Dear design office,

We lease purification equipment to chemistry labs, and our own technicians keep it running at our expense. We need 250 benchtop preparative liquid chromatographs a year. Each blends two solvents, takes a sample of up to 4 mL, watches the stream in ultraviolet from 200 to 400 nm and puts the fractions into tubes.

It must deliver 150 mL/min of water and acetonitrile at up to 414 bar, at any blend and without pulses that disturb the detector. Switching the sample in must never shut off the flow. Solvent bottles stand at the end of 1 m of tube.

Our racks are 105 mm wide, 310 mm long and 150 mm tall with tubes, and weigh 4 kg full. Tube centres span 75 x 270 mm. Two racks must be served, lifting out at the front, with 2 s at most between any two tubes. Columns are 25.4 mm outside (1 kg) or 50 mm (5 kg).

Bench space is 500 mm wide, 650 mm deep with all leads, and 800 mm high. Two people carry it, so 50 kg at most. It gets one mains socket, 100 to 240 V, and may draw 500 W. It talks to our autosampler by RS-232 and to the lab network. Some labs will add solvent selector valves later, so leave two places at the back. It must satisfy IEC 61010-1.

Seals and check valves wear. A technician should change a pump's set in 30 minutes with the machine standing on its bench. A leak at full flow must stop the pumps and stay away from the electrics.

We can pay 30,000 euros each. We understand that you have machining, sheet metal, plastics, printing and electronics assembly, with outside suppliers for castings, mouldings, extrusions, springs, gears and finishes.

Regards,
Equipment manager

The designer's answer:

**1. What the liquid asks of the machine**

Either solvent may be the whole blend, so each pump must give 150 mL/min alone. A 6.35 mm piston has 31.7 mm², so 414 bar pushes it with 1,311 N. Two pistons of 8 mm stroke displace 31.7 x 8 x 2 = 0.507 mL a turn, or 152 mL/min at 300 rpm.

The other load cases are 80 N of racks, a 5 kg column on the side, and a collector that crosses its field in 2 s.

**2. A tower round the racks**

The pumps fill about 314 mm side by side and the rack tray is 238 mm wide. Set next to each other they need 552 mm, over the 500 allowed. So the layout is stacked: pumps in the base, an open bay for the racks above them, then detector and screen. Columns and injector go on the right side, within reach.

**3. Steady flow from two pistons**

A syringe pump has no pulse, but a 20 minute run at full flow needs a 3 L cylinder. Two pistons on plain eccentrics fit, but their flow stops twice a turn. I use shaped cams. Each piston delivers for 220 degrees, and in the 40 degree overlaps one gains the speed that the other loses. The sum stays at 8/π = 2.55 mm a radian.

- Torque needed: 1,311 N x 2.55 mm = 3.3 N m.
- Torque available: a 1.27 N m brushless motor through an 18 to 72 tooth belt gives 5.1 N m. An 8 mm piston would ask 5.3 N m of the same drive.
- Speed available: 1,500/4 = 375 rpm, or 190 mL/min by displacement. The surplus makes up for compressed solvent.
- Bearings: in the overlaps both pistons push, so each of the two bearings carries 1.3 kN, and the one at the pulley the belt's pull as well. Even at 2 kN a 6204, rated 12.8, lasts 14,000 h at 300 rpm. Sealed ones keep the grease in.

**4. Pump heads that a technician can open**

The head is sealed on 11 mm, so pressure lifts it with 3.9 kN, or 2.0 kN on each of two M6 screws. Those two screws release head and rinse body together. The ceramic piston floats 0.4 mm each way in its crosshead, so the seals guide it and nobody aligns it. Check valves screw in from above and below.

The base surround comes off with four screws from the sides. The rinse bottle comes out through a hatch behind a magnetic plate, without tools.

**5. Suction lines**

A refilling piston accelerates at 6.5 m/s². With 3.2 mm bore tube, 1 m outside and about 0.75 m inside to the farther pump, the water's inertia takes 6.5 x 31.7/8.0 x 1.75 m x 1,000 kg/m³ = 45 kPa. A 1.6 mm bore takes four times that, more than the atmosphere can push. The larger tube is therefore used right up to the heads.

**6. One valve pattern, used twice**

Injector and run/prime valve share body, stem, springs, rotor and stator, which serves the price and the technicians' stock. Disc springs press a PEEK rotor on a stainless stator with 1.3 kN. The land keeps 21 mm² beside its grooves, so it carries 62 MPa. At a friction of 0.2 it turns with about 0.6 N m, and the injector's geared stepper gives 2. A short groove in the stator opens the new path before the old one shuts.

The middle of the stream runs at up to twice the mean speed, so from a sample loop of 4.7 mL sample could reach the waste after 4.7/2 = 2.4 mL. For 4 mL the loop must hold 2 x 4 = 8. It has a 2.3 mm bore and 2.01 m of length, so it holds about 8.4 mL. Its 0.45 mm wall sees 130 MPa at full pressure.

**7. An arm from behind**

Bed, rail and hanger take 29 mm above the arm. A gantry needs that at the front too, where the shelf leaves 6, so its arm would hang 23 mm lower over the racks. I hang an arm from two rails behind the bay. The nozzle reaches 344 mm ahead of the front rail and the rails are 55 mm apart, so 0.01 mm of play there shows as 0.06 in the nozzle's height. Sideways the blocks' 45 mm length governs, and it shows as 0.08. Tubes tolerate that easily.

- The arm moves 192 mm and the nozzle 300, which covers both racks' tube centres.
- At 200 mm/s a belt pulley of 40 mm a turn runs at 300 rpm. A screw of 8 mm lead would need 1,500, where a stepper has little torque left.
- Bringing about 2 kg to speed in 0.1 s takes 4 N, plus friction. The drives are rated 40 N for the arm and 28 N for the nozzle.
- I leave out a vertical axis. The tip passes 49 mm above the tubes.

**8. Leaks run downhill to one pan**

Heads, tees and mixer stand over a drip pan of about 0.3 L, which is two minutes of full flow. The pressure sensor's joint at the mixer's rear end lies 3 mm inside the pan's wall; with the mixer 14 mm further back it would miss the pan by 9. Pump A's lid is in between, though. Drops from this joint land on it, 17 mm from its left edge and 32 from its front edge, and what spreads backward before it runs off can miss the pan. Each lid needs a rib that turns it forward, which isn't in the model yet. The outlet tees stand on the pumps' lids too. Trays under the run/prime valve and the rear unions, and the detector's well, drain into it. A liquid sensor stops the pumps without the microcontroller. A folded splash wall stands between the rear unions and the electrics.

Spills in the rack tray leave by a funnel at the rear, where the pan's sensor can't see them. A second sensor therefore sits on the funnel's wall and stops the pumps in the same way. At full flow 2.5 mL/s run over the 12.6 mm rim of the funnel's outlet, and stand about 2 mm high before it.

**9. Skin and frame**

A side panel weighs 1.5 kg in 2 mm aluminium and 4.4 in steel. In steel, the sides, back, shelf and deck would add about 11 kg and break the 50 kg limit. So all of these are aluminium 5052; base pan, pump beds and valve stands are steel.

At 250 a year, injection moulds for bezel and top cap would weigh on the price. They are pressure formed in ABS, with 1.5 degrees of draft.

**10. Power and moving leads**

One 24 V, 21 A supply feeds everything. Earth leads bond the side panels, rear panel and service cover. The arm's two leads and its tube hang in a narrow pocket behind the bay, and no fixed lead crosses it.

**How the pieces are made**

- Frame, panels and brackets: laser cut and bent, with no tooling. Edges that hands meet are tumbled or chamfered.
- Arm: sawn from a 6063 extrusion, an open channel with a 5 mm roof for the rail.
- Pump housing, X bed, hangers and detector bench: milled 6061.
- Heads, rinse bodies, stators and mixer: stainless 316, turned or milled, because solvent or rinse liquid wets them.
- Camshaft: 16MnCr5, turned, cams milled, case-hardened, journals ground, cams polished.
- Crossheads: 42CrMo4, running in phosphor bronze bushes.
- Surround, rack tray and leak trays: cut from ABS or HDPE plate. The funnel is cut from PA6, because its sensor is self-adhesive and wouldn't hold on HDPE. Drip pan: vacuum formed PP. Knob: sintered PA12.
- Bought: motors, drivers, rails, belts, bearings, pistons, seals, check valves, rotor seals, damper, lamp, flow cell, spectrometer, computer, display and supply.

**Order of assembly**

1. Base pan, feet, leak sensor and bay wall; then both pumps, built and belted aside.
2. Rinse pump, bulkhead, and the deck with mixer, damper and control column.
3. Electronics panel, then the shelf with detector, injector and collector already on it.
4. Screen and bezel, side panels, roof, rear panel, service cover, top cap.
5. Drip pan, surround, rinse bottle, front plate, rack tray, column holders, sample loop.

**Check against the brief**

- 150 mL/min at 414 bar: met by calculation, 3.3 of 5.1 N m. Pulsation and accuracy of the blend: to be tested.
- Suction through 1 m: met by calculation, 45 of the 99 kPa that air pressure gives over water's vapour; to be tested with warm acetonitrile.
- Switching without shutting off: met by the groove's geometry. The new way opens at 34 degrees of the turn, and the old one shuts at 46.
- Sample 4 mL: met by calculation, 8.4 mL of loop where the filling asks for 8. How much washes through to waste while the loop is filled: to be tested.
- Ultraviolet 200 to 400 nm: met by the bought spectrometer.
- Racks: met. Lanes are 106 mm wide, and the nozzle reaches every tube centre with the racks pushed back. Their 80 N bend the 2 mm deck with 80 x 240/8 / 221 mm³ = 11 MPa, where 5052 yields at 193.
- Between tubes in 2 s: met, 300 mm in about 1.6 s.
- Columns: met. 5 kg on the fork gives 49 N x 45 mm / 57 mm³ = 39 MPa, where 304 yields at about 205. 1 kg twists a small clip's base with about 100 MPa, a third of what even quarter-hard 301 bears.
- Size: met as drawn. 437 mm of 500 wide over the column fork, about 590 of 650 deep with its own hanging leads, 699 of 800 high. Leak tray and door must fit in the rest. The mains plug and its bend have 140 mm behind the rear panel.
- Mass: met as drawn, 42.3 kg as specified. Adding up the pieces gives nearer 45 of 50, and the mass of tray and door has to be added.
- Mains and 500 W: met on estimated currents, 14 A x 24 V = 336 W plus losses; to be measured.
- RS-232 and network: met by the controller's autosampler cable and the RJ45 socket at the back.
- Two selector places: missed in part. Both openings are there, but the rear tray lies behind the lower one and the splash wall 30 mm behind the upper. Deeper valves need tray and wall changed. How deep are the valves that the labs will add, or may they stand outside on the rear panel?
- IEC 61010-1: missed until the door asked for below closes the bay; the rest to be tested.
- Seal change in 30 minutes: to be tested.
- Leak stop: missed at the injector, loop, column and outer ends of the rear fittings, which drip on the bench, where no liquid sensor sees it. A tray beside and behind the tower must catch this, with a sensor that stops the pumps. Its shape round the hanging leads and the selector places, and a dry way into the case for the sensor's lead, have to be worked out. Elsewhere, the funnel's sensor and the way from the pumps' lids into the pan included, to be tested. The model that follows has neither this tray nor the lids' ribs nor the door and encoders asked for below yet, and its release waits for all four, for the answer on the selector places, and for the pricing and endurance run named below.
- 30,000 euros: not costed; parts and hours have to be priced before release. The formed covers, the shared valve and sheet without tooling serve it.

Weak spots that stay open: the collector runs open loop, so a lost step stays unnoticed until it homes again. Both its motors need encoders. Drops fall 49 mm and may splash; how much lower the nozzle must reach has to be tried. Roller life at full pressure is unproven. How many hours will the labs run there? An endurance run must cover them before release.

One is a hazard: the arm stops 3 and 2 mm from the bay's walls, where a finger can be nipped. A clear door with a switch that stops both collector drives must close the bay's front, the sides that stand open ahead of its walls and the top ahead of the bezel; while it is open, the stream has to go to waste. Slots at its foot, too narrow for a finger, must let acetonitrile vapour out, which would otherwise drift over the bulkhead to the electrics; whether they air the bay enough is to be tested. How the door is hinged, and how the racks pass it, have to be worked out.

design.py (build123d, millimetres) builds the pieces and their assembly, and ends with product, the parts list, where each made piece names the folder of its shop programs. Part 1 of 5:

FILE: design.py
"""Benchtop preparative liquid chromatograph: two piston pumps, loop injector, UV detector and XY fraction collector."""

import math
from collections import defaultdict, namedtuple
from functools import cache

from build123d import *


X, Y, Z = Vector(1, 0, 0), Vector(0, 1, 0), Vector(0, 0, 1)
SUB = Mode.SUBTRACT

# Threads
PITCH = {3: 0.5, 4: 0.7, 5: 0.8, 6: 1.0, 8: 1.0, 10: 1.0, 12: 1.0, 14: 1.5, 4.83: 0.794}
CLEAR = {2.9: 3.4, 3: 3.4, 4: 4.5, 5: 5.5, 6: 6.6}
CLINCH_HOLE = {3: 4.2, 4: 5.4}
PORT, PORT_DEPTH = 4.83, 6  # 10-32 UNF coned port for 1/16 inch tube
SEAT_D, SEAT_ANGLE, TUBE_PILOT, SEAT_END, PASSAGE = 3.4, 40, 1.65, 12.5, 1  # its cone for the ferrule, the pilot and stop for the tube, and the way on
TAPPING_PILOT, PILOT_DEPTH, PRESS = 2.3, 10, 0.02

# Tower. The panels are drawn in the tower's own frame, so that each seam is given once for both of its sides.
WIDTH, DEPTH, HEIGHT = 356, 508, 699
SHEET, BEND_R, FLANGE, SEAM, NOTCH = 2, 2, 20, 11, 6
SIDE_X = 177
INNER_X = SIDE_X - SHEET
REAR_Y = DEPTH - SHEET
REAR_IN = REAR_Y - SHEET
FOOT_D, FOOT_H = 25, 6
FEET = [(x, y, FOOT_H) for x in (-158, 158) for y in (90, 465)]
PAN_Z, PAN_FRONT, PAN_RIM = FOOT_H + SHEET, 10, 40
DECK_Z, SHOULDER_Z, SHELF_Z, STEP_Z, EAVES_Z = 143, 186, 425, 448, 645
SIDE_TOP = EAVES_Z - 0.1
LEDGE_X, COLUMN_X, WALL_X = -79, -92, 161
SURROUND_D, FACE_Y, POST_Y, BAY_Y, BAY_TOP = 26, 75, 165, 358, 352
STEP_Y, RACK_Y = 448, 402  # rear edge of the shelf; rear face of the electronics panel
# Earth studs, each with the way that it points and the way of its tag's two opposed tabs; the powder coat is masked round them
EARTH_STUDS = {
    "Base pan": [((130, 470, FOOT_H), Z, X), ((92, 462, FOOT_H), Z, X)],
    "Right panel": [((SIDE_X, 440, 70), -X, Z)],
    "Left panel": [((-SIDE_X, 460, 60), X, Z)],
    "Rear panel": [((95, REAR_Y, 45), -Y, X)],
    "Service cover": [((145, REAR_Y, 175), -Y, X)],
}
TAG_REACH = 10

# Base surround and front plate
SURROUND_Z, SURROUND_WALL, SURROUND_EDGE, SILL_Z, CHEEK_X = 5, 6, 2, 152, 160
PLATE_W, PLATE_H, PLATE_T, PLATE_X, PLATE_Z = 237, 120, 1, 40, 88
# The plate is the hatch before the rinse bottle. Magnets hold it, and a push on its right end tips it out
HATCH, HATCH_AT, TIP_X, TIP_DEPTH, MAGNET_D, MAGNET_T = (168, 100), (22, 84), 118, 2.5, 6, 2
MAGNETS = [(x, PLATE_T, PLATE_Z + z) for x, z in ((-70, 0), (112, -40), (112, 40))]  # two by the edge it tips over, one at the end that lifts
BRACKET_Z, BRACKET_H, BRACKET_PITCH = 83, 70, 50  # screwed from the sides, so that the surround comes off with the tower standing
BRACKET_SCREWS = [(sign * (INNER_X - SEAM), SURROUND_D, BRACKET_Z + k * BRACKET_PITCH / 2) for sign in (-1, 1) for k in (-1, 1)]

# Rack tray: two lanes between stepped guides
TRAY_X0, TRAY_X1, TRAY_Y0, TRAY_Y1 = LEDGE_X + 0.5, CHEEK_X - 0.5, 27, BAY_Y - 1
TRAY_FLOOR, TRAY_STEP, TRAY_RIM, TRAY_GUIDE = 8, 13, 17, 23
GUIDE_Y, RIM_Y, TRAY_CORNER, TRAY_POCKET = 40, 350, 3.2, 4
TRAY_LIP, LIP_W = 10, 3
FALL_Y, TRAY_FALL, GUTTER_Y, GUTTER_FLOOR = 46, 2.5, 336, 4  # both lanes fall to a gutter behind the centre guide
LANES, LANE_W, STEP_W = (-21, 91.5), 106, 11
DRAIN, DRAIN_D = (60, 343), 6.4  # all drains are 1/4 x 3/16 inch tube
DRAIN_THREAD, DRAIN_STUD, DRAIN_BARB, DRAIN_WAY = 8, 4, 12, 14  # their barbs: M8x1, its length, the height, and a hole that the hexagon passes
FUNNEL, FUNNEL_CUP, FUNNEL_PITCH = (44, 20, 17), 16, 32  # under the deck; the tray's spout only hangs in it
FUNNEL_STUDS = [(DRAIN[0] + k * FUNNEL_PITCH / 2, DRAIN[1], DECK_Z) for k in (-1, 1)]
READER, READER_Y = (70, 90, 3.5), 200

# Bezel, display and top cap: pressure formed, drawn with the rim on z = 0
FORM_WALL, BEZEL_FACE, FORM_DRAFT = 2.6, 2.4, 1.5
BEZEL_H, BEZEL_D, BEZEL_Y, BEZEL_CORNER, BEZEL_EDGE = HEIGHT - SHELF_Z, 44.5, 30, 7, 4
BEZEL_Z = SHELF_Z + BEZEL_H / 2
WINDOW_W, WINDOW_H, WINDOW_BEVEL, SCREEN_Z = 304, 229, 2, 565.5
POST_D, POST_L = 10, FACE_Y - BEZEL_Y - BEZEL_FACE
BEZEL_POSTS = [(x, FACE_Y + SHEET, z) for x in (-167, 167) for z in (445, 630)]
DISPLAY, DISPLAY_BOX, VESA = (320, 246, 22), 100, 75  # VESA 75
CAP_D, CAP_H, CAP_CORNER, CAP_EDGE = 430, 51, 7, 5
CAP_BACK = DEPTH - 0.5  # its rear wall lies on the upper cover
CAP_Y = CAP_BACK - CAP_D / 2
CAP_NOTCH, CAP_SCREW_X, CAP_SCREW_Z = (-116, 139.5, 9), 103.5, 662
ROOF_X, ROOF_Y, ROOF_Z = 150, (235, 415), EAVES_Z + CAP_H - FORM_WALL - 0.9  # bears the cap and ties the side panels

# Controls
KNOB_X, KNOB_Z, KNOB_D, KNOB_SKIRT, KNOB_H, KNOB_BAR, KNOB_GAP = -137, 217, 38, 7, 20, 9, 0.5
TICK_R, TICK, TICK_DEPTH = 22, (4, 0.6), 0.3  # engraved where the knob's index stands at RUN and at PRIME
CONTROLS_Z, STANDBY_X, FRONT_USB_X = 393, -114, -151.5
STANDBY_CUT, USB_CUT = (13, 9), (14, 7)

# Rear panel: places are (x, z)
REAR_X1, REAR_Z0, REAR_FOOT, REAR_TAB, REAR_SLIT = 174, 13, 9.5, 156, (2, 16)
SERVICE_X, SERVICE_Z0, SERVICE_Z1, SERVICE_GAP = -91.5, 133, 481, 0.7
SERVICE_HOLES = [(-37.5, 452.5), (129.5, 359), (123.5, 308), (45.5, 214)]
SERVICE_SLOTS = [(45.5, 308, 0), (123.5, 214, 90)]
RECESS_X0, RECESS_X1, RECESS_Z = -116.5, 137, 575
STRIP_X, EDGE_X = -84, SIDE_X - SEAM
INTERFACE = (-88, 70, 485, 523)
# Two like plates blank the places of the selector valves, which this two-solvent model doesn't have
FITTING_X, FITTING_Z, FITTING_PLATE, FITTING_GAP, FITTING_SCREW = -129, 99, (64, 64), 11, (5, 60.5)
SOCKET_Z, RJ45_X, RJ45_PITCH, RJ45_CUT, USB_X, USB_PITCH = 501, 21, 26, (15, 13), -46, 30
INLET, INLET_CUT, INLET_PITCH = (105.5, 112), (32, 25), 40  # IEC 60320 C14
BREAKER, BREAKER_CUT = (138, 78.5), (30, 22)
SOLVENT_PORTS = [(-16.2 - 25.4 * k, z) for z in (105.5, 49.5) for k in range(3)]  # 1/4-28 flat bottom, for the air lines that sense the level in each solvent bottle
WASTE_PORTS, PLATE_PORTS = [(-123, 218), (-155.5, 218)], [(FITTING_X + 15, FITTING_Z), (FITTING_X - 15, FITTING_Z)]  # the last two are the inlets of solvents A and B, 5/16-24 flat bottom
MANIFOLD, MANIFOLD_AT, MANIFOLD_PITCH, MANIFOLD_ROWS = (76, 28, 14), (SOLVENT_PORTS[1][0], 474), 60, (-7, 7)
AIR_PORT, RETURN_PORT, TUBE_SUPPORT, AUX_SOCKET = (4, 49.5), (-140, 244.5), (-155, 409), (150.5, 543)
GROMMETS, GROMMET_HOLE, TIE_MOUNT = [(24.5, 49.5), (120, 543)], 11, (119.5, 562)
TUBE_SLOTS, TUBE_SLOT = [(-153, 431), (-115, 364.5), (-150.5, 364.5)], (19, 7.5)
CROSS, CROSS_PITCH, CROSS_H, DIVERTER_SCREW = (-140, 306), 17.5, 14, (-143, 338.5)
AIR_PUMP, VAPOUR_SENSOR, SMALL_PITCH, MAINS_FILTER, FILTER_PITCH = (17.5, 111), (4, 98), 25, (63, 67.5), 30

# Column holders and sample loop, on the right side
HOLDER_Y, HOLDER_Z, HOLDER_W, HOLDER_REACH, HOLDER_H, HOLDER_SCREW = 290, (310, 193), 90, 24, 30, 21
CRADLE_R, HOLDER_PITCH = 52, 64
CLIP_T, CLIP_H, CLIP_TIP = 0.6, 14, 5
CLIP_PATH = ((6.5, 98, 3), (18, -48, 3), (1, 80, 13), (1, -70, 3), (8, 0, 0))  # from the middle of the base: straight, then turn and radius
# A 50 mm column stands on the fork and is held upright by the large clip
LARGE_Y, LARGE_Z, LARGE_T, FORK_Z, FORK_W, FORK_REACH, FORK_SLOT = 390, 346, 0.8, 228, 86, 80, (40, 25)
LARGE_PATH = ((9, 90, 4), (15, -45, 4), (1, 85, 25.4), (1, -75, 4), (8, 0, 0))
LOOP_OD, LOOP_WALL, LOOP_R, LOOP_TURNS, LOOP_PITCH, LOOP_TAIL, LOOP_Z = 3.2, 0.45, 23, 13.5, 3.5, 30, 517
CAPILLARY_OD, CAPILLARY_WALL, CAPILLARY_BEND, SLEEVE_L = 1.6, 0.3, 5, 6  # 1/16 inch tube
BRAZE_GAP = 0.05
SIDE_HOLES = [(255, 470), (305, 172)]  # (y, z) where capillaries pass the side panel

# Pump, about the middle of its camshaft
PUMPS, PUMP_Y, PUMP_Z = {"A": -98, "B": 60}, 184, 79
CAM_X, CAM_BASE, CAM_W, STROKE = 26, 28, 14, 8
OVERLAP = 40  # degrees in which one piston gathers speed as the other loses it
ROLLER_D, ROLLER_W, ROLLER_PIN = 19, 12, 6
ROLLER_Y = (CAM_BASE + ROLLER_D + STROKE) / 2  # at mid stroke
BEARING_ID, BEARING_OD, BEARING_W, BEARING_X = 20, 47, 14, 38
HOUSING_X, HOUSING_FRONT, HOUSING_R, HOUSING_FOOT = 54, 80, 33, 42
CHAMBER_Y0, CHAMBER_Y1, CHAMBER_FLOOR, CHAMBER_CORNER = -31, 25, -27, 8.5
COVER_D, COVER_T, COVER_PCD, END_FLOAT = 62, 4, 55, 0.2
SHOULDER_D, STUB_D, PULLEY_X, PULLEY_W, HUB_W = 26, 17, 63, 22, 8
KEY_W, KEY_L, KEY_SUNK = 5, 18, 3  # DIN 6885 A
CROSSHEAD_D, CROSSHEAD_L, CROSSHEAD_TAIL = 24, 40, 6
TAIL_D, TAIL_Z, TAIL_RAMP = 22, 3.5, 1.5  # the fork is turned down to beyond its pin, and so passes the camshaft's bearing
RETAINER, RETAINER_DEPTH, RETAINER_L, RETAINER_HEAD, RETAINER_FLATS = 12, 8, 6.5, (15, 5), 13  # M12x1; its head centres the return spring
FERRULE_D, FERRULE_L, FERRULE_FLANGE, PISTON_FLOAT = 8, 21, (10.2, 4.4), 0.4  # the piston floats 0.4 each way and 0.1 endways, so that its seals alone guide it
BUSH_OD, BUSH_TIGHT, BUSH_L, BUSH_Y, BUSH_WINDOW = 28, 0.04, 30, 33, 9
GUIDE_PIN, GUIDE_PIN_L, GUIDE_PIN_Y, GUIDE_SLOT, GUIDE_DEPTH = 4, 25, 52, 13, 3  # the dog point of an M6 screw
SPRING_WIRE, SPRING_OD, SPRING_COILS, SPRING_FREE, SPRING_FITTED = 2, 20, 4.5, 40, 28
PISTON_D, PISTON_L, PISTON_BORE, SEAL_OD, SEAL_W, BACKUP_W = 6.35, 72, 6.6, 11, 4, 3
HEAD_D, HEAD_L, HEAD_FLAT, HEAD_BOLT, HEAD_PILOT, CHECK_Z, CHECK_DEPTH, CHECK_H = 50, 32, 19, 19.5, 18, 21, 8, 24
CHECK_NOSE, CHECK_BORE, GASKET_T, INLET_CHECK_H = 8.8, 2.5, 1, 18
SUCTION_D, SUCTION_BORE = 4.8, 3.2  # 3/16 x 1/8 inch tube, on 5/16-24 nuts: with 1 m to the bottle, refilling a head at 150 mL/min takes 45 kPa of the 99 that there are
RINSE_L, RINSE_POCKET, RINSE_PORT, RINSE_BORE, PILOT_L = 32, 17.5, 23.5, 2, 3
RINSE_WEEP, RINSE_WEEP_Z, HOUSING_WEEP, HOUSING_WEEP_Y, BED_SLOT = 3, 9, 4, -72, 10  # what passes the rinse seal drips through the bed into the pan
GLAND_D, GLAND_H, CORD = 22.2, 1.15, 1.5  # O-ring 18 x 1.5: squeezed 23%, gland filled to 72%
BARB, BARB_THREAD, BARB_H = 5, 5, 9
BED_T, BED_Y0, BED_Y1, BED_UPRIGHT, MOUNT_D = 4, -100, 166, (52, 155, 50), 20
MOUNT_H = PUMP_Z - HOUSING_FOOT - BED_T - PAN_Z
MOUNTS = [(x, y) for y in (-30, 156) for x in (-36, 36)]
HOUSING_SCREWS = [(x, 20) for x in (-46, 46)]
LID_SCREWS = [(x, y) for x in (-46, 46) for y in (-70, 26)]
OUTLET_TEE_Y, INLET_TEE_Y, CAM_SENSOR = -66, -92, (48, -22)
GUARD_Y, GUARD_W, GUARD_Z, GUARD_TAB = -62, 40, (-55, 59), (48, 18)  # it stands between the hatch and the cam pulley
GUARD_SCREWS = [(GUARD_Y - SEAM, z) for z in (-14, 14)]
MOTOR_Y, MOTOR_Z, MOTOR_SIDE, MOTOR_L, MOTOR_PILOT, MOTOR_BOLTS, MOTOR_SHAFT = 103.5, 5, 80, 108, 70, 63.6, 14  # 80 mm flange, PCD 90
BIG_TEETH, SMALL_TEETH, HTD_PITCH, HTD_BELT = 72, 18, 5, (15, 1.7)  # HTD 5M, 450 long
RATED_BAR, CAM_RATED, CAM_PEAK = 414, 5.1, 13  # N m at the camshaft; 1311 N on a piston that rises 2.55 a radian ask a steady 3.3
ADJUST = 2  # each way, in the slots that tension a belt
DRIP_PAN, DRIP_AT = (300, 112, 12), (-15, 85)  # under the heads, the tees and the mixer; it slides out to the front
LEAK_SENSOR, LEAK_SENSOR_X = (24, 10, 10), -20
BOTTLE_D, BOTTLE_H, BOTTLE_AT, RINSE_PUMP = 42, 84, (-19, 56), (85, 75)  # the seal rinse; its pump at (y, z) on the bay wall

# Six-port valve, along z from its mounting face; the injector and the run/prime valve share all of it
VALVE_D, VALVE_L, VALVE_PILOT, VALVE_PCD, VALVE_BORE, VALVE_FLOOR = 44, 32, 16, 26, 20.5, 5
STEM_D, STEM_OUT, STEM_FLAT, STEM_FLAT_L, DISC_D, DISC_Z, DISC_T = 6, 16, 2.5, 10, 20, 19.5, 6
ROTOR_D, ROTOR_T, ROTOR_PIN, ROTOR_PIN_D, GROOVE_R, GROOVE_DEPTH = 18, 4, 6.2, 2.5, 2.2, 0.8
ROTOR_PIN_ANGLES, DOWEL_ANGLE, DOWEL_SUNK = (90, 240), 330, 5  # the pins stand unevenly and the stator has a dowel, so that each seals one way round only
LAND_OD, LAND_ID, LAND_H = 6.6, 2.2, 0.3  # 21 mm2 bear the springs' 1.3 kN: 62 MPa, and 49 with two grooves at full pressure; at friction 0.2 it turns with 0.6 N m
BRIDGE, BRIDGE_DEPTH = 20, 0.5  # degrees of a groove in the stator: the old way stays open to 46 degrees, and the new one opens at 34
SPRINGS_H, ADJUSTER_T, ADJUSTER_SLOT, WEEP_D = 5.9, 2, (2, 1.5), 2
THRUST_H, CROSS_PIN, CROSS_PIN_L, CROSS_PIN_Z = 5.75, 2.5, 24, -12
SEAL_Z = DISC_Z + DISC_T + ROTOR_T
SPRINGS_Z = DISC_Z - THRUST_H - SPRINGS_H
STATOR_FLANGE, STATOR_BOSS, STATOR_PCD, PORT_LEAN, PORT_RUN = 6, 27, 35, 25, 17
VALVE_TURN, STOP_PIN, STOP_Z = 60, 3, DISC_Z + DISC_T / 2
INJECTOR_X, INJECTOR_Y, INJECTOR_Z, GEARBOX_X = 152, 215, 449, 118
LOOP_CENTRE = Vector(0, LOOP_Z - INJECTOR_Z, SIDE_X + 2 - INJECTOR_X)
LOOP_STUBS = {"Front loop stub": -1, "Rear loop stub": 1}
STAND_W, STAND_H, STAND_FOOT, STAND_PITCH = 72, 44, 22, 56

# Mixer, from its outlet end
MIXER, MIXER_AT, MIXER_AXIS, MIXER_BORE, MIXER_DEPTH = (30, 88, 36), (-135, 48), 16, 10, 68  # so far forward that the pressure sensor's joint lies above the pan, with pump A's lid in between
FILTER_STUD, FILTER_SEAT = 12, (22, 0.5)  # ISO 9974 stud M14x1.5, and the spot face that it seals on
MIXER_INLETS, MIXER_RELIEF, MIXER_SCREWS = (52, 64), 32, [(10, 39), (-10, 39)]
DAMPER_D, DAMPER_H, DAMPER_AT, DAMPER_PITCH = 44, 40, (-144, 215), 26
BENCH, BENCH_AT, BENCH_FLOOR, BEAM_Z, BEAM_D = (50, 84, 64), (-55, 172), 10, 30, 10
CELL_WELL, OPTIC_PITCH, BENCH_SCREWS = (30, 36), 52, (34, 48)
BASIN, BASIN_CORNER, BASIN_DRAIN, BASIN_DRAIN_Y, BENCH_DRAIN = (44, 78, 8), 5.5, 5, -34, 6  # round the flow cell's flange and fittings
LENS_D, LENS_T, LENS_SEAT, SPIGOT_L = 12, 3, 7, 3.5
LAMP_WELL, HOUSE_D, HOUSE_ROOT, HOUSE_SEAT, FIN_GAP, FIN_GAPS, AIR_GAP = 42, 68, 48, 6, 3, (12, 18, 40, 46, 52), 10
LAMP_X = BENCH[0] / 2 + AIR_GAP + HOUSE_D / 2
SPECTROMETER, SPECTROMETER_AT, LAMP_SUPPLY, LAMP_SUPPLY_AT = (88, 70, 50), (-124, 172), (110, 70, 35), (-15, 285)

# Leaks: a tray under the run/prime valve and the damper, and one under the rear unions
LEAK_WALL, LEAK_CORNER = 3, 3.2
VALVE_TRAY, VALVE_TRAY_Y, VALVE_TRAY_DRAIN, DAMPER_ISLAND = (60, 153, 8), 173.5, (-158, 117), 36
STANDPIPE, STANDPIPE_D, CAPILLARY_WAY = (-158, 134), 13, (-104, 88)  # the detector's drain and the mixer's capillary pass the deck over the drip pan
SPLASH_X, SPLASH_Y, SPLASH_Z, SPLASH_FOOT = -100, 472, (88, 400), (-163, -112, 73)  # dry faces of the wall round diverter and unions, its height, and the foot that dips into the tray
SPLASH_GROMMETS, SPLASH_CAPILLARY = [(-116, 334), *PLATE_PORTS], RETURN_PORT
REAR_TRAY_X, REAR_TRAY_Y, REAR_TRAY_Z, REAR_TRAY_DRAIN, REAR_TRAY_WALL = (-172, -94), 501, (68, 86), (-157, 488), 4
FOAM = (68, 5, 4.5)  # closes the 3 between this tray and the rear panel
SOLENOID_D, SOLENOID_Z = 24, 4

# Fraction collector
ARM_X, ARM_Z, ARM_W, ARM_H, ARM_FRONT, ARM_TAIL, ARM_ROOF, ARM_WALL = -61, 417, 56, 62, 3, 495, 5, 3
END_T, END_LUG, END_SINK, END_LABEL = 3, 12, 6.9, (49, 55, 0.4)
X_TRAVEL, Y_TRAVEL = 192, 300
# The drives behind the bulkhead and inside the arm
Guide = namedtuple("Guide", "length width height pitch end head_z block_l block_w block_h gap holes_l holes_w thread")
X_GUIDE = Guide(245, 12, 8, 25, 10, 3.5, 45.4, 27, 13, 3, 20, 20, 3.5)  # MGN12H
Y_GUIDE = Guide(335, 9, 6.5, 20, 7.5, 3, 29, 20, 10, 2, 10, 15, 3)  # MGN9C
X_BED, X_BED_Y = (340, 84, 6), 404
X_BED_Z = STEP_Z - SHEET - X_BED[2]
X_BED_SCREWS = [(x, y) for x in (-103, 20, 135) for y in (391, 419)]
X_RAIL_X, X_RAILS, X_BELT_Y, X_BELT_Z, X_MOTOR_X, X_IDLER_X = ARM_X + X_TRAVEL / 2, (377, 432), 403, 430, -135, 155
BUMPER_D, OVERRUN = 6, 1  # the bumpers stand beside the rails, and meet the blocks before the arm meets a wall
X_BUMPERS = [(X_RAIL_X + sign * ((X_TRAVEL + X_GUIDE.block_l + BUMPER_D) / 2 + OVERRUN), X_RAILS[0] - 10) for sign in (-1, 1)]
X_SENSOR = (-93, X_RAILS[1] - 10)
HANGER_W, HANGER_T, HANGER_RIB, HANGER_SINK, HANGER_SCREW = 28, 10, 18, 5, (20, 8)
Y_RAIL_X, Y_RAIL_Y, Y_BLOCK, Y_BELT_X, Y_BELT_Z, Y_MOTOR_Y, Y_IDLER_Y = 13, 199.5, 50, -6, -18.5, 472, 16
Y_BUMPERS = [(Y_RAIL_X + 8, Y_BLOCK + Y_TRAVEL / 2 + sign * ((Y_TRAVEL + Y_GUIDE.block_l + BUMPER_D) / 2 + OVERRUN)) for sign in (-1, 1)]
Y_SENSOR = (Y_RAIL_X - 7.5, 372.5)
CARRIAGE_Y0, CARRIAGE_Y1, CARRIAGE_H, CARRIAGE_CLAMP, NOZZLE_Y = -11, 28, 17.5, 18, -17
NOZZLE_X, NOSE_T, NOSE_REACH = -Y_RAIL_X, 10, 9  # the nose reaches under the belt to the arm's middle, over the outer rows of tubes
NOZZLE_D, NOZZLE_L, NOZZLE_SHANK, NOZZLE_PORT = 12, 29.5, 6, 12
# The nozzle's tube lies in a U on the arm's floor, and rolls between the walls as the nozzle runs
TUBE_D, FLOOR_T, FLOOR_Y, FLOOR_SLOT, FLOOR_SCREWS, TUBE_TIES = 3.2, 1, (7, 365), (15, 22, 358), (120, 330), (200, 360)
TUBE_CLIP, TUBE_CLIP_D, TUBE_CLIP_H, TUBE_CLIP_EYE = (7, 19), 7, 12, 9
NEMA_SIDE, NEMA_BOLTS, NEMA_PILOT, NEMA_SHAFT = 42, 31, 22, (5, 24)  # NEMA 17
GT2_D, GT2_BELT, GT2_MID, GT2_TEETH, IDLER_W = 12.2, (6, 0.6), 11.5, 20, 9  # 40 mm a turn; the belt's width, and its thickness under the teeth
BELT_BACK = GT2_D / 2 + GT2_BELT[1]
CLAMP_L, CLAMP_T, CLAMP_PITCH, CLAMP_RISE = 20, 4, 7, 8
CLAMP_GRIP = GT2_BELT[1] - 0.1  # squeezes the belt's back
GT2_PITCH, GT2_GROOVE, CLAMP_ACCESS = 2, (1.2, 0.8), 14
SENSOR, SENSOR_PITCH = (22, 9, 6), 15

SUPPLY, SUPPLY_AT, SUPPLY_PITCH = (230, 127, 41), (35, 125.5), (150, 88)
DRIVER, DRIVERS_AT, DRIVER_PITCH = (72, 62, 28), [(-54, 232), (-54, 304)], 56
BOARD, BOARD_AT, BOARD_PITCH, BOARD_CORNER, STANDOFF_H = (156, 116, 1.6), (72, 276), (146, 106), 3, 8
# Middles of the controller's keyed plugs, in the board's own frame
PLUG_ROW, PLUG_COLUMN, PLUG_H = 49, 69, 7
PLUGS = {
    **{name: (u, PLUG_ROW) for name, u in {"aux cable": -56, "valve motor": -36, "Y motor": -16, "X motor": 1, "Y home": 16, "X home": 30, "computer": 45, "lamp": 59}.items()},
    **{name: (u, -PLUG_ROW) for name, u in {"24 V": -58, "reader 1": -42, "reader 2": -26, "air pump": -9, "vapour": 7, "cam B": 21, "cam A": 35, "pressure": 49, "leak": 62}.items()},
    **{name: (PLUG_COLUMN, v) for name, v in {"fan 1": -37, "driver A": -23, "standby": -9, "diverter": 3, "driver B": 21, "fan 2": 36}.items()},
    **{name: (-PLUG_COLUMN, v) for name, v in {"aux socket": 30, "computer power": 14, "lamp power": 2, "level": -12}.items()},
    "rinse pump": (-22, -20),
    "funnel": (-14, -8),
}
COMPUTER, COMPUTER_AT, COMPUTER_PITCH = (104, 150, 35), (-106, 555), 90
FANS, FAN_SIDE, FAN_T, FAN_PITCH = [(440, 190), (300, 570)], 60, 25, 50
UNIT_PITCH = 40
FUSE_HOLDER, FUSE_AT, FUSE_PITCH, VH_PITCH = (36, 16, 14), (60, 204), 28, 3.96
# The nozzle's tube and the arm's two leads hang side by side in a pocket between bulkhead and guide; all fixed leads pass behind the guide or under it
LOOP_LANES, LOOP_FLOOR = (374, 378, 382), 180  # y of the tube, the home lead and the motor lead
LOOP_GUIDE_X, LOOP_GUIDE_Z, LOOP_GUIDE_T, LOOP_GUIDE_GAP, LOOP_GUIDE_LIP = (-145, 152), (150, 316), 1, 14, 15
LOOP_GUIDE_Y = RACK_Y - SHEET - LOOP_GUIDE_GAP  # its face in the pocket, in which the standoffs' heads lie flush
LOOP_GUIDE_POSTS = [(-86, 160), (-86, 268), (144, 200), (144, 268)]
TIE_H, ANCHOR_Z, ARM_TIES, ARM_GROMMET_Z, GROMMET_SEAT = 4, 302, [(383, -52), (440, -32)], -32, 16  # the arm's ties are (y, z) on its left wall


# ---------------------------------------------------------------- features


def at(origin, axis=Z, x=None):
    return Location(Plane(origin=origin, x_dir=x, z_dir=axis))


def grid(centre, a, b):
    """The four corners of a pattern that spans the vectors a and b."""
    return [Vector(centre) + a * i + b * j for i in (-0.5, 0.5) for j in (-0.5, 0.5)]


def pair(centre, span):
    return [Vector(centre) + span * i for i in (-0.5, 0.5)]


def circle(diameter, count, first=0, z=0):
    return [Vector(diameter / 2, 0, z).rotate(Axis.Z, first + 360 * k / count) for k in range(count)]


def on_z(places, z):
    return [Vector(x, y, z) for x, y in places]


def on_y(places, y):
    return [Vector(x, y, z) for x, z in places]


def on_x(places, x):
    return [Vector(x, y, z) for y, z in places]


def block(x0, x1, y0, y1, z0, z1, mode=Mode.ADD):
    with Locations(((x0 + x1) / 2, (y0 + y1) / 2, (z0 + z1) / 2)):
        Box(abs(x1 - x0), abs(y1 - y0), abs(z1 - z0), mode=mode)


def pad(width, length, z0, z1, radius=0, centre=(0, 0), mode=Mode.ADD):
    """A rectangle with round corners, extruded along z."""
    with BuildSketch(Plane.XY.offset(z0)) as outline:
        with Locations(centre):
            RectangleRounded(width, length, radius) if radius else Rectangle(width, length)
    extrude(outline.sketch, z1 - z0, mode=mode)


def rods(d, spots, way, length, mode=Mode.ADD):
    with Locations(*[at(s, way) for s in spots]):
        Cylinder(d / 2, length, align=(Align.CENTER, Align.CENTER, Align.MIN), mode=mode)


def rod(d, z0, z1, mode=Mode.ADD):
    rods(d, [(0, 0, z0)], Z, z1 - z0, mode)


def holes(d, spots, way, depth):
    rods(d, spots, way, depth, SUB)


def core_size(d):
    return round(d - PITCH[d] + 0.02, 1)


def tapped(d, spots, way, depth):
    """Blind threads, drilled three pitches deeper."""
    holes(d, spots, way, depth)
    holes(core_size(d), spots, way, depth + 3 * PITCH[d])


PORT_FLOOR = PORT_DEPTH + 3 * PITCH[PORT]
SEAT_TOP = PORT_FLOOR + (core_size(PORT) - SEAT_D) / 2 / math.tan(math.radians(59))


def seat_depth(d):
    """How deep the port's cone is where it is d across."""
    return SEAT_TOP + (SEAT_D - d) / 2 / math.tan(math.radians(SEAT_ANGLE / 2))


def ports(spots, way):
    tapped(PORT, spots, way, PORT_DEPTH)
    for wide, narrow, top, foot in ((core_size(PORT), SEAT_D, PORT_FLOOR, SEAT_TOP), (SEAT_D, TUBE_PILOT, SEAT_TOP, seat_depth(TUBE_PILOT))):
        with Locations(*[at(Vector(s) + way * top, way) for s in spots]):
            Cone(wide / 2, narrow / 2, foot - top, align=(Align.CENTER, Align.CENTER, Align.MIN), mode=SUB)
    holes(TUBE_PILOT, spots, way, SEAT_END)


def lead_in(d, spots, way, size=0.5):
    with Locations(*[at(s, way) for s in spots]):
        Cone(d / 2 + size, d / 2, size, align=(Align.CENTER, Align.CENTER, Align.MIN), mode=SUB)


def windows(size, spots, way, along, depth=SHEET, radius=0):
    """Cut-outs of size (along, across); without a radius their ends are round."""
    with BuildSketch(*[Plane(origin=s, x_dir=along, z_dir=way) for s in spots]) as outline:
        RectangleRounded(*size, radius) if radius else SlotOverall(*size)
    extrude(outline.sketch, depth, dir=way, mode=SUB)


def hexagon(across, z0, z1):
    with BuildSketch(Plane.XY.offset(z0)) as outline:
        RegularPolygon(across / 2, 6, major_radius=False)
    extrude(outline.sketch, z1 - z0)


def turned(*profile):
    """Revolves the corners (diameter, z) about z."""
    with BuildSketch(Plane.XZ) as half:
        with BuildLine():
            Polyline([(d / 2, z) for d, z in profile], close=True)
        make_face()
    revolve(half.sketch, Axis.Z)


def lathed(outside, inside=()):
    """Revolves an outer profile and a bore, both given with z rising."""
    turned(*outside, *(inside[::-1] or [(0, outside[-1][1]), (0, outside[0][1])]))


def plate(plane, corners, thickness=SHEET):
    with BuildSketch(plane) as outline:
        with BuildLine():
            Polyline(corners, close=True)
        make_face()
    extrude(outline.sketch, thickness, dir=plane.z_dir)


def flange(start, end, inward, up, length=FLANGE, relief=NOTCH, t=SHEET):
    """Folds a leg up along an outer edge of the sheet, with a relief at each end; the inner radius is one thickness."""
    start, end, outer = Vector(start), Vector(end), 2 * t
    along = (end - start).normalized()
    across = Plane(origin=start, x_dir=inward, z_dir=inward.cross(up))
    for origin, depth, run in ((0, outer, (end - start).length), (-relief, outer + 0.75 * t, relief), ((end - start).length, outer + 0.75 * t, relief)):
        if run:
            with BuildSketch(across.offset(origin * along.dot(across.z_dir))) as cut:
                Rectangle(depth, t, align=Align.MIN)
            extrude(cut.sketch, run, dir=along, mode=SUB)
    with BuildSketch(across) as section:
        with Locations((outer, outer)):
            Circle(outer)
            Circle(t, mode=SUB)
        Rectangle(outer, outer, align=Align.MIN, mode=Mode.INTERSECT)
        with Locations((0, outer)):
            Rectangle(t, length - outer, align=Align.MIN)
    extrude(section.sketch, (end - start).length, dir=along)


# ---------------------------------------------------------------- seams

# Screws stand on the outer piece at the spots, heads toward way; an inner piece of sheet takes clinch nuts unless it says otherwise.
Seam = namedtuple("Seam", "outer inner way spots screw size grip nuts", defaults=("Pan screw M4x6", 4, SHEET, True))
INTO_UNIT = dict(screw="Pan screw M4x8", nuts=False)
INTO_MOULDED_UNIT = dict(screw="Pan screw M4x10", nuts=False)
INTO_SMALL_UNIT = dict(screw="Pan screw M3x6", size=3, nuts=False)
INTO_PLASTIC = dict(screw="Tapping screw", size=2.9, nuts=False)
CEILING_Z, UNDER_SHOULDER, PLATE_Y = SHELF_Z - SHEET, SHOULDER_Z - SHEET, REAR_Y + SHEET
SIDE_SEAMS = {
    "Base pan": [(y, PAN_RIM - SEAM) for y in (60, 250, 440)],
    "Shelf": [(120, CEILING_Z + SEAM + 1), (320, CEILING_Z + SEAM + 1), (403, STEP_Z - SHEET + SEAM)],
    "Display plate": [(FACE_Y + SEAM, z) for z in (475, 600)],
}
COLUMN_SCREWS = [(COLUMN_X - SEAM, 115), (COLUMN_X - SEAM, 335), (-160, FACE_Y + SEAM)]
MIXER_FRAME, BENCH_ORIGIN = at((*MIXER_AT, UNDER_SHOULDER), -Z, -X), Vector(*BENCH_AT, SHELF_Z)
SEAMS = [
    Seam("Base pan", "Bulkhead", -Z, on_z([(x, BAY_Y + SEAM) for x in (-130, 0, 120)], FOOT_H)),
    Seam("Bulkhead", "Deck", Y, on_y([(x, DECK_Z - SEAM) for x in (-45, 130)], BAY_Y + SHEET)),
    Seam("Deck", "Control column", -Z, on_z(COLUMN_SCREWS, UNDER_SHOULDER)),
    Seam("Deck", "Mixer", Z, [(MIXER_FRAME * Pos(x, y, -SHEET)).position for x, y in MIXER_SCREWS], **INTO_UNIT),
    Seam("Deck", "Pulse damper", -Z, pair((*DAMPER_AT, UNDER_SHOULDER), Y * DAMPER_PITCH), "Pan screw M4x16", nuts=False),
    Seam("Base pan", "Bay wall", -Z, on_z([(WALL_X + SHEET - SEAM, y) for y in (55, 335)], FOOT_H)),
    Seam("Base pan", "Level manifold", -Z, pair((*MANIFOLD_AT, FOOT_H), X * MANIFOLD_PITCH), **INTO_UNIT),
    Seam("Bay wall", "Rinse pump", X, pair((WALL_X + SHEET, *RINSE_PUMP), Z * SMALL_PITCH), **INTO_MOULDED_UNIT),
    Seam("Bay wall", "Bulkhead", X, on_x([(BAY_Y + SEAM, z) for z in (60, 320)], WALL_X + SHEET)),
    Seam("Bay wall", "Deck", X, on_x([(y, DECK_Z - SEAM) for y in (60, 320)], WALL_X + SHEET)),
    Seam("Bay wall", "Electronics panel", X, on_x([(RACK_Y - SEAM, z) for z in (100, 300)], WALL_X + SHEET)),
    Seam("Base pan", "Electronics panel", -Z, on_z([(x, RACK_Y - SEAM) for x in (-75, 135)], FOOT_H)),
    Seam("Electronics panel", "Power supply", -Y, grid(*on_y([SUPPLY_AT], RACK_Y - SHEET), X * SUPPLY_PITCH[0], Z * SUPPLY_PITCH[1]), "Pan screw M4x6", nuts=False),
    Seam("Electronics panel", "Pump driver", -Y, [s for c in on_y(DRIVERS_AT, RACK_Y - SHEET) for s in pair(c, X * DRIVER_PITCH)], **INTO_UNIT),
    Seam("Electronics panel", "Fuse holder", -Y, pair(*on_y([FUSE_AT], RACK_Y - SHEET), X * FUSE_PITCH), **INTO_SMALL_UNIT),
    Seam("Electronics panel", "Guide standoff", Y, on_y(LOOP_GUIDE_POSTS, RACK_Y), **INTO_SMALL_UNIT),
    Seam("Shelf", "Control column", Z, on_z(COLUMN_SCREWS, SHELF_Z)),
    Seam("Shelf", "Bay wall", Z, on_z([(WALL_X + SHEET - SEAM, y) for y in (275, 335)], SHELF_Z)),
    Seam("Shelf", "X bed", Z, on_z(X_BED_SCREWS, STEP_Z), **INTO_UNIT),
    Seam("Shelf", "Detector bench", -Z, grid(BENCH_ORIGIN - Z * SHEET, X * BENCH_SCREWS[0], Y * BENCH_SCREWS[1]), **INTO_UNIT),
    Seam("Shelf", "Lamp house", -Z, pair(BENCH_ORIGIN + (LAMP_X, 0, -SHEET), Y * OPTIC_PITCH), **INTO_UNIT),
    Seam("Shelf", "Spectrometer", -Z, pair(Vector(*SPECTROMETER_AT, CEILING_Z), Y * UNIT_PITCH), **INTO_UNIT),
    Seam("Shelf", "Lamp supply", -Z, pair(Vector(*LAMP_SUPPLY_AT, CEILING_Z), Y * UNIT_PITCH), **INTO_UNIT),
    Seam("Valve stand", "Shelf", Z, [s for x in (INJECTOR_X, GEARBOX_X + SHEET) for s in pair((x - SEAM - 2, INJECTOR_Y, SHELF_Z + SHEET), Y * STAND_PITCH)]),
    Seam("Display plate", "Shelf", Z, on_z([(x, FACE_Y + SEAM) for x in (-15, 120)], SHELF_Z + SHEET)),
    Seam("Display plate", "Touch display", Y, grid((0, FACE_Y + SHEET, SCREEN_Z), X * VESA, Z * VESA), **INTO_UNIT),
    Seam("Display plate", "Computer", -Y, pair(*on_y([COMPUTER_AT], FACE_Y), Z * COMPUTER_PITCH), **INTO_UNIT),
    Seam("Display plate", "Bezel post", Y, BEZEL_POSTS, **INTO_PLASTIC),
    *[Seam(side, inner, X * sign, on_x(spots, sign * SIDE_X)) for side, sign in (("Left panel", -1), ("Right panel", 1)) for inner, spots in SIDE_SEAMS.items()],
    *[Seam(side, "Roof", X * sign, on_x([(y, SIDE_TOP - SEAM - 1) for y in (ROOF_Y[0] + 15, ROOF_Y[1] - 15)], sign * SIDE_X)) for side, sign in (("Left panel", -1), ("Right panel", 1))],
    *[Seam(side, "Surround bracket", X * sign, pair((sign * SIDE_X, SURROUND_D + SEAM, BRACKET_Z), Z * BRACKET_PITCH)) for side, sign in (("Left panel", -1), ("Right panel", 1))],
    Seam("Left panel", "Deck", -X, on_x([(y, SHOULDER_Z - SEAM) for y in (110, 320)], -SIDE_X)),
    Seam("Left panel", "Bulkhead", -X, on_x([(BAY_Y + SEAM, 320)], -SIDE_X)),
    Seam("Left panel", "Rear panel", -X, on_x([(REAR_Y - SEAM, z) for z in (45, 323, 600)], -SIDE_X)),
    Seam("Left panel", "Fan", -X, [s for c in on_x(FANS, -SIDE_X) for s in grid(c, Y * FAN_PITCH, Z * FAN_PITCH)], **INTO_MOULDED_UNIT),
    Seam("Column holder", "Right panel", X, [s for z in HOLDER_Z for s in pair((SIDE_X + SHEET, HOLDER_Y, z + HOLDER_SCREW), Y * HOLDER_PITCH)]),
    Seam("Column clip", "Right panel", X, on_x([(HOLDER_Y, z + HOLDER_SCREW) for z in HOLDER_Z], SIDE_X + SHEET + CLIP_T), "Pan screw M4x8", grip=SHEET + CLIP_T),
    Seam("Column fork", "Right panel", X, pair((SIDE_X + SHEET, LARGE_Y, FORK_Z + HOLDER_SCREW), Y * HOLDER_PITCH)),
    Seam("Large column clip", "Right panel", X, [(SIDE_X + LARGE_T, LARGE_Y, LARGE_Z)], grip=LARGE_T),
    Seam("Rear panel", "Right panel", Y, on_y([(EDGE_X, 111), (EDGE_X, 491)], REAR_Y)),
    Seam("Rear panel", "Cover strip", Y, on_y([(STRIP_X, 51), (STRIP_X, 122.5), (-106, 492)], REAR_Y)),
    Seam("Rear tray", "Cover strip", -Y, on_y([(x, REAR_TRAY_Z[1] - 6) for x in (SPLASH_FOOT[0] + 8, SPLASH_FOOT[1] - 8)], SPLASH_Y - REAR_TRAY_WALL), "Pan screw M4x8", grip=REAR_TRAY_WALL),
    Seam("Rear panel", "Upper cover", Y, on_y([(150, 577), (-138.5, 577)], REAR_Y)),
    Seam("Rear panel", "Mains inlet", Y, pair(*on_y([INLET], REAR_Y), X * INLET_PITCH), **INTO_SMALL_UNIT),
    Seam("Rear panel", "Mains filter", Y, pair(*on_y([MAINS_FILTER], REAR_Y), Z * FILTER_PITCH), **INTO_UNIT),
    Seam("Rear panel", "Air pump", Y, pair(*on_y([AIR_PUMP], REAR_Y), Z * SMALL_PITCH), **INTO_MOULDED_UNIT),
    Seam("Rear panel", "Vapour sensor", Y, pair(*on_y([VAPOUR_SENSOR], REAR_Y), Z * SMALL_PITCH), **INTO_MOULDED_UNIT),
    Seam("Rear panel", "Diverter valve", Y, on_y([DIVERTER_SCREW], REAR_Y), **INTO_MOULDED_UNIT),
    Seam("Service cover", "Right panel", Y, on_y([(EDGE_X, 151), (EDGE_X, 466)], REAR_Y)),
    Seam("Service cover", "Cover strip", Y, on_y([(STRIP_X, 152), (STRIP_X, 472)], REAR_Y)),
    Seam("Interface plate", "Rear panel", Y, on_y([(57.5, 517), (-75, 517)], PLATE_Y)),
    Seam("Interface plate", "Network socket", Y, pair((RJ45_X, PLATE_Y, SOCKET_Z), X * RJ45_PITCH), **INTO_SMALL_UNIT),
    Seam("Interface plate", "Rear USB socket", Y, pair((USB_X, PLATE_Y, SOCKET_Z), X * USB_PITCH), **INTO_SMALL_UNIT),
    Seam("Fitting plate", "Rear panel", Y, pair((FITTING_X + FITTING_SCREW[0], PLATE_Y, FITTING_Z), Z * 2 * FITTING_SCREW[1]), "Pan screw M3x6", 3),
    Seam("Top cap", "Upper cover", Y, pair((0, CAP_BACK - 0.4, CAP_SCREW_Z), X * 2 * CAP_SCREW_X), "Cap screw", 3, CAP_BACK - 0.4 - REAR_IN),
]


def seam_holes(piece):
    """Clearance holes where the piece lies outside, holes for clinch nuts where it lies inside, and those for its earth studs."""
    for spot, way, _ in EARTH_STUDS.get(piece, ()):
        holes(4, [spot], way, SHEET)
    for s in SEAMS:
        if s.outer == piece:
            holes(CLEAR[s.size], s.spots, -s.way, s.grip)
        if s.inner == piece and s.nuts:
            holes(CLINCH_HOLE[s.size], [Vector(p) - s.way * s.grip for p in s.spots], -s.way, SHEET)


# ---------------------------------------------------------------- chassis


@cache
def make_base_pan():
    with BuildPart() as pan:
        block(-INNER_X, INNER_X, PAN_FRONT, REAR_IN, FOOT_H, PAN_Z)
        for sign in (-1, 1):
            flange((sign * INNER_X, 32, FOOT_H), (sign * INNER_X, 478, FOOT_H), X * -sign, Z, PAN_RIM - FOOT_H, relief=30)
        flange((-155, REAR_IN, FOOT_H), (155, REAR_IN, FOOT_H), -Y, Z, 15, relief=20)
        seam_holes("Base pan")
        holes(CLEAR[5], [(x + dx, PUMP_Y + dy, FOOT_H) for x in PUMPS.values() for dx, dy in MOUNTS], Z, SHEET)
        # Air slots under the pump motors
        windows((60, 5), [(x + 12 * k, PUMP_Y + MOTOR_Y, FOOT_H) for x in PUMPS.values() for k in range(-3, 4)], Z, Y)
    return pan.part


@cache
def make_bulkhead():
    with BuildPart() as wall:
        block(-INNER_X, WALL_X, BAY_Y, BAY_Y + SHEET, PAN_Z, BAY_TOP)
        block(-INNER_X, -INNER_X + NOTCH, BAY_Y, BAY_Y + SHEET, PAN_Z, PAN_RIM + 1, SUB)
        flange((-INNER_X + 12, BAY_Y, PAN_Z), (WALL_X - 22, BAY_Y, PAN_Z), Z, Y, relief=22)
        flange((-INNER_X + NOTCH, BAY_Y, BAY_TOP), (WALL_X - NOTCH, BAY_Y, BAY_TOP), -Z, Y, 12)
        flange((-INNER_X, BAY_Y, PAN_RIM + NOTCH), (-INNER_X, BAY_Y, BAY_TOP - NOTCH), X, Y)
        flange((WALL_X, BAY_Y, 20), (WALL_X, BAY_Y, BAY_TOP - NOTCH), -X, Y, relief=12)
        seam_holes("Bulkhead")
        # Ways for tubes, cables and air
        windows((130, 38), on_y([(x, 36) for x in PUMPS.values()], BAY_Y), Y, X, radius=8)
        windows((110, 44), on_y([(x, 94) for x in PUMPS.values()], BAY_Y), Y, X, radius=8)
        windows((48, 70), on_y([(-134, 250)], BAY_Y), Y, X, radius=8)
    return wall.part

@cache
def make_deck():
    front = SURROUND_D + 0.3
    with BuildPart() as deck:
        block(LEDGE_X - SHEET, WALL_X, front, BAY_Y, DECK_Z - SHEET, DECK_Z)
        flange((LEDGE_X - SHEET, front, DECK_Z - SHEET), (LEDGE_X - SHEET, BAY_Y, DECK_Z - SHEET), X, Z, SHOULDER_Z - DECK_Z + SHEET, relief=0)
        flange((LEDGE_X, front, SHOULDER_Z), (LEDGE_X, BAY_Y, SHOULDER_Z), -Z, -X, INNER_X + LEDGE_X, relief=0)
        flange((-INNER_X, front, SHOULDER_Z), (-INNER_X, BAY_Y, SHOULDER_Z), X, -Z, relief=0)
        flange((WALL_X, front, DECK_Z), (WALL_X, BAY_Y - NOTCH, DECK_Z), -X, -Z)
        flange((-62, BAY_Y, DECK_Z), (WALL_X - NOTCH, BAY_Y, DECK_Z), -Y, -Z)
        seam_holes("Deck")
        # Ways for the drains, a capillary and the rack readers' leads, and holes for the funnel's studs
        holes(DRAIN_WAY, [(*VALVE_TRAY_DRAIN, SHOULDER_Z), (*DRAIN, DECK_Z)], -Z, SHEET)
        holes(8, on_z([STANDPIPE, CAPILLARY_WAY], SHOULDER_Z), -Z, SHEET)
        holes(12, [(x, READER_Y + 30, DECK_Z) for x in LANES], -Z, SHEET)
        holes(4, FUNNEL_STUDS, -Z, SHEET)
    return deck.part


TICK_WAYS = [Z.rotate(Axis.Y, sign * VALVE_TURN / 2) for sign in (-1, 1)]
TICKS = [Vector(KNOB_X, FACE_Y, KNOB_Z) + way * TICK_R for way in TICK_WAYS]


@cache
def make_control_column():
    with BuildPart() as column:
        block(-SIDE_X, COLUMN_X, FACE_Y, FACE_Y + SHEET, SHOULDER_Z, CEILING_Z)
        flange((COLUMN_X, FACE_Y, SHOULDER_Z), (COLUMN_X, FACE_Y, CEILING_Z), -X, Y, BAY_Y - FACE_Y - 0.3, relief=0)
        for z, inward in ((SHOULDER_Z, Z), (CEILING_Z, -Z)):
            flange((-INNER_X + 5, FACE_Y, z), (-150, FACE_Y, z), inward, Y, relief=SHEET)
            flange((COLUMN_X, 100, z), (COLUMN_X, BAY_Y - 0.3, z), inward, -X, relief=SHEET)
        seam_holes("Control column")
        knob = Vector(KNOB_X, FACE_Y, KNOB_Z)
        holes(VALVE_PILOT + 0.2, [knob], Y, SHEET)
        holes(CLEAR[3], [knob + (p.X, 0, p.Y) for p in circle(VALVE_PCD, 4, 45)], Y, SHEET)
        for tick, way in zip(TICKS, TICK_WAYS):
            windows(TICK, [tick], Y, way, TICK_DEPTH)
        windows(STANDBY_CUT, [(STANDBY_X, FACE_Y, CONTROLS_Z)], Y, X, radius=0.3)
        windows(USB_CUT, [(FRONT_USB_X, FACE_Y, CONTROLS_Z)], Y, X, radius=0.3)
    return column.part


@cache
def make_bay_wall():
    front, cheek, rear, outer = SURROUND_D + 0.3, UNDER_SHOULDER - 0.3, RACK_Y + 3, WALL_X + SHEET
    with BuildPart() as wall:
        plate(Plane.YZ.offset(WALL_X), [(front, PAN_Z), (rear, PAN_Z), (rear, BAY_TOP), (BAY_Y, BAY_TOP), (BAY_Y, CEILING_Z), (POST_Y, CEILING_Z), (POST_Y, cheek), (front, cheek)])
        block(WALL_X, outer, front, front + NOTCH, BRACKET_Z - BRACKET_H / 2 - 2, BRACKET_Z + BRACKET_H / 2 + 2, SUB)
        flange((outer, front, PAN_Z), (outer, BAY_Y - NOTCH, PAN_Z), Z, -X, relief=60)
        flange((WALL_X, POST_Y, SHOULDER_Z + 0.3), (WALL_X, POST_Y, CEILING_Z), Y, X, INNER_X - WALL_X - 0.2, relief=2.6)
        flange((outer, 255, CEILING_Z), (outer, BAY_Y - NOTCH, CEILING_Z), -Z, -X)
        seam_holes("Bay wall")
    return wall.part


@cache
def make_electronics_panel():
    left, top, front = -100, 345, RACK_Y - SHEET
    with BuildPart() as panel:
        block(left, WALL_X, front, RACK_Y, PAN_Z, top)
        flange((left + NOTCH, RACK_Y, PAN_Z), (WALL_X - NOTCH, RACK_Y, PAN_Z), Z, -Y)
        flange((WALL_X, RACK_Y, PAN_Z + NOTCH), (WALL_X, RACK_Y, top), -X, -Y)
        flange((left, RACK_Y, PAN_Z + NOTCH), (left, RACK_Y, top), X, -Y, 14)
        seam_holes("Electronics panel")
        holes(CLINCH_HOLE[3], grid(*on_y([BOARD_AT], front), X * BOARD_PITCH[0], Z * BOARD_PITCH[1]), Y, SHEET)
        windows((190, 34), on_y([(25, 40)], front), Y, X, radius=8)
        windows((56, 20), on_y([(12, 204), (108, 204)], front), Y, X, radius=8)
    return panel.part


@cache
def make_shelf():
    edge, riser, under = INNER_X - 5.5, BAY_Y + SHEET, STEP_Z - SHEET
    with BuildPart() as shelf:
        block(-INNER_X, INNER_X, FACE_Y, riser, CEILING_Z, SHELF_Z)
        flange((-edge, riser, CEILING_Z), (edge, riser, CEILING_Z), -Y, Z, STEP_Z - CEILING_Z)
        flange((-edge, BAY_Y, STEP_Z), (edge, BAY_Y, STEP_Z), -Z, Y, STEP_Y - BAY_Y, relief=0)
        block(-INNER_X, INNER_X, BAY_Y + 12, STEP_Y - 12, under, STEP_Z)
        flange((-edge, STEP_Y, under), (edge, STEP_Y, under), -Y, Z, 16, relief=0)
        for sign in (-1, 1):
            flange((sign * INNER_X, BAY_Y + 12, under), (sign * INNER_X, STEP_Y - 12, under), X * -sign, Z, relief=0)
        for x, y0, y1 in ((-INNER_X, 100, 349), (INNER_X, 100, 185), (INNER_X, 245, 349)):
            flange((x, y0, CEILING_Z), (x, y1, CEILING_Z), X * -math.copysign(1, x), Z, FLANGE + 1)
        seam_holes("Shelf")
        windows((NEMA_SIDE + 2 * ADJUST + 2, NEMA_SIDE + 10), [(X_MOTOR_X, X_BELT_Y, under)], Z, X, radius=2)
        # Ways from the column to the upper housing
        windows((60, 34), [(-142, 295, CEILING_Z)], Z, Y, radius=8)
        windows((34, 22), [(-142, 116, CEILING_Z)], Z, X, radius=8)
    return shelf.part


@cache
def make_roof():
    y0, y1 = ROOF_Y
    under = SIDE_TOP - SHEET
    with BuildPart() as roof:
        block(-ROOF_X, ROOF_X, y0, y1, ROOF_Z - SHEET, ROOF_Z)
        for sign in (-1, 1):
            for x, z, inward, up, length in ((ROOF_X, ROOF_Z, -X * sign, -Z, ROOF_Z - under), (ROOF_X - SHEET, under, Z, X * sign, INNER_X - ROOF_X + SHEET), (INNER_X, SIDE_TOP, -X * sign, -Z, FLANGE + 1)):
                flange((sign * x, y0, z), (sign * x, y1, z), inward, up, length, relief=0)
        seam_holes("Roof")
    return roof.part


@cache
def make_loop_guide():
    """The rear wall of the pocket in which the arm's tube and leads hang; their fixed ends are tied to its lip."""
    (left, right), (bottom, top), rear = LOOP_GUIDE_X, LOOP_GUIDE_Z, LOOP_GUIDE_Y + LOOP_GUIDE_T
    with BuildPart() as guide:
        block(left, right, LOOP_GUIDE_Y, rear, bottom, top)
        fillet(guide.edges().filter_by(Axis.Y).group_by(Axis.X)[-1], 5)
        flange((left, rear, bottom), (left, rear, top), X, -Y, LOOP_GUIDE_LIP, relief=0, t=LOOP_GUIDE_T)
        holes(CLINCH_HOLE[3], on_y(LOOP_GUIDE_POSTS, LOOP_GUIDE_Y), Y, LOOP_GUIDE_T)
    return guide.part


@cache
def make_display_plate():
    top = HEIGHT - 9
    with BuildPart() as holder:
        block(-INNER_X, INNER_X, FACE_Y, FACE_Y + SHEET, SHELF_Z, top)
        flange((-100, FACE_Y, SHELF_Z), (150, FACE_Y, SHELF_Z), Z, Y, relief=SHEET)
        for sign in (-1, 1):
            flange((sign * INNER_X, FACE_Y, 460), (sign * INNER_X, FACE_Y, 615), X * -sign, Y, relief=SHEET)
        seam_holes("Display plate")
        windows((70, 30), on_y([(0, 485), (100, SCREEN_Z)], FACE_Y), Y, X, radius=8)
    return holder.part


@cache
def make_left_panel():
    front, face = SURROUND_D + 0.3, FACE_Y + SHEET + 0.2
    with BuildPart() as side:
        plate(Plane.YZ.offset(-SIDE_X), [(front, FOOT_H), (REAR_Y, FOOT_H), (REAR_Y, SIDE_TOP), (face, SIDE_TOP), (face, SHOULDER_Z - 1), (front, SHOULDER_Z - 1)])
        seam_holes("Left panel")
        # Fan grilles
        for k, length in enumerate((32, 46, 52, 54, 52, 46, 32), -3):
            windows((length, 4.5), [c + Z * 7 * k for c in on_x(FANS, -SIDE_X)], X, Y)
    return side.part


@cache
def make_right_panel():
    front, face = SURROUND_D + 0.3, FACE_Y + 0.2
    with BuildPart() as side:
        plate(Plane.YZ.offset(INNER_X), [(front, FOOT_H), (REAR_IN, FOOT_H), (REAR_IN, SIDE_TOP), (face, SIDE_TOP), (face, CEILING_Z), (POST_Y, CEILING_Z), (POST_Y, SHOULDER_Z), (front, SHOULDER_Z)])
        flange((SIDE_X, front, SHOULDER_Z), (SIDE_X, POST_Y - SHEET, SHOULDER_Z), -Z, -X, SIDE_X - WALL_X, relief=SHEET)
        flange((SIDE_X, REAR_IN, PAN_Z + 2), (SIDE_X, REAR_IN, SIDE_TOP), -Y, -X, 18)
        seam_holes("Right panel")
        holes(VALVE_D + 2, [(INNER_X, INJECTOR_Y, INJECTOR_Z)], X, SHEET)
        holes(8, on_x(SIDE_HOLES, INNER_X), X, SHEET)
    return side.part


@cache
def make_rear_panel():
    top, left = EAVES_Z - 0.3, -INNER_X
    with BuildPart() as rear:
        block(left, REAR_X1, REAR_IN, REAR_Y, REAR_FOOT, top)
        block(-REAR_TAB, REAR_TAB, REAR_IN, REAR_Y, REAR_FOOT, REAR_Z0, SUB)
        for sign in (-1, 1):
            block(sign * REAR_TAB, sign * (REAR_TAB - REAR_SLIT[0]), REAR_IN, REAR_Y, REAR_FOOT, REAR_SLIT[1], SUB)
        block(SERVICE_X - SERVICE_GAP, REAR_X1, REAR_IN, REAR_Y, SERVICE_Z0 - SERVICE_GAP, SERVICE_Z1 + SERVICE_GAP, SUB)
        block(RECESS_X0, RECESS_X1, REAR_IN, REAR_Y, RECESS_Z, top, SUB)
        flange((left, REAR_Y, REAR_FOOT), (left, REAR_Y, top), X, -Y, relief=0)
        seam_holes("Rear panel")
        holes(10.2, on_y([*SOLVENT_PORTS, *WASTE_PORTS, *PLATE_PORTS, AUX_SOCKET], REAR_IN), Y, SHEET)
        holes(6.2, on_y([AIR_PORT, RETURN_PORT, TUBE_SUPPORT], REAR_IN), Y, SHEET)
        holes(GROMMET_HOLE, on_y(GROMMETS, REAR_IN), Y, SHEET)
        holes(CLEAR[3], pair(*on_y([CROSS], REAR_IN), Z * CROSS_PITCH), Y, SHEET)
        windows(TUBE_SLOT, on_y(TUBE_SLOTS, REAR_IN), Y, X)
        windows((INLET_CUT[0] + 0.4, INLET_CUT[1] + 0.4), on_y([INLET], REAR_IN), Y, X, radius=1)
        windows(BREAKER_CUT, on_y([BREAKER], REAR_IN), Y, X, radius=0.3)
        windows((110, 19), on_y([(-13, SOCKET_Z)], REAR_IN), Y, X, radius=2)
        windows((44, 32), pair((FITTING_X, REAR_IN, FITTING_Z), Z * 68), Y, X, radius=2)
    return rear.part


def rear_plate(x0, x1, z0, z1, y):
    with BuildSketch(Plane.XZ.offset(-y)) as outline:
        with Locations(((x0 + x1) / 2, (z0 + z1) / 2)):
            RectangleRounded(x1 - x0, z1 - z0, 1.5)
    extrude(outline.sketch, SHEET, dir=Y)
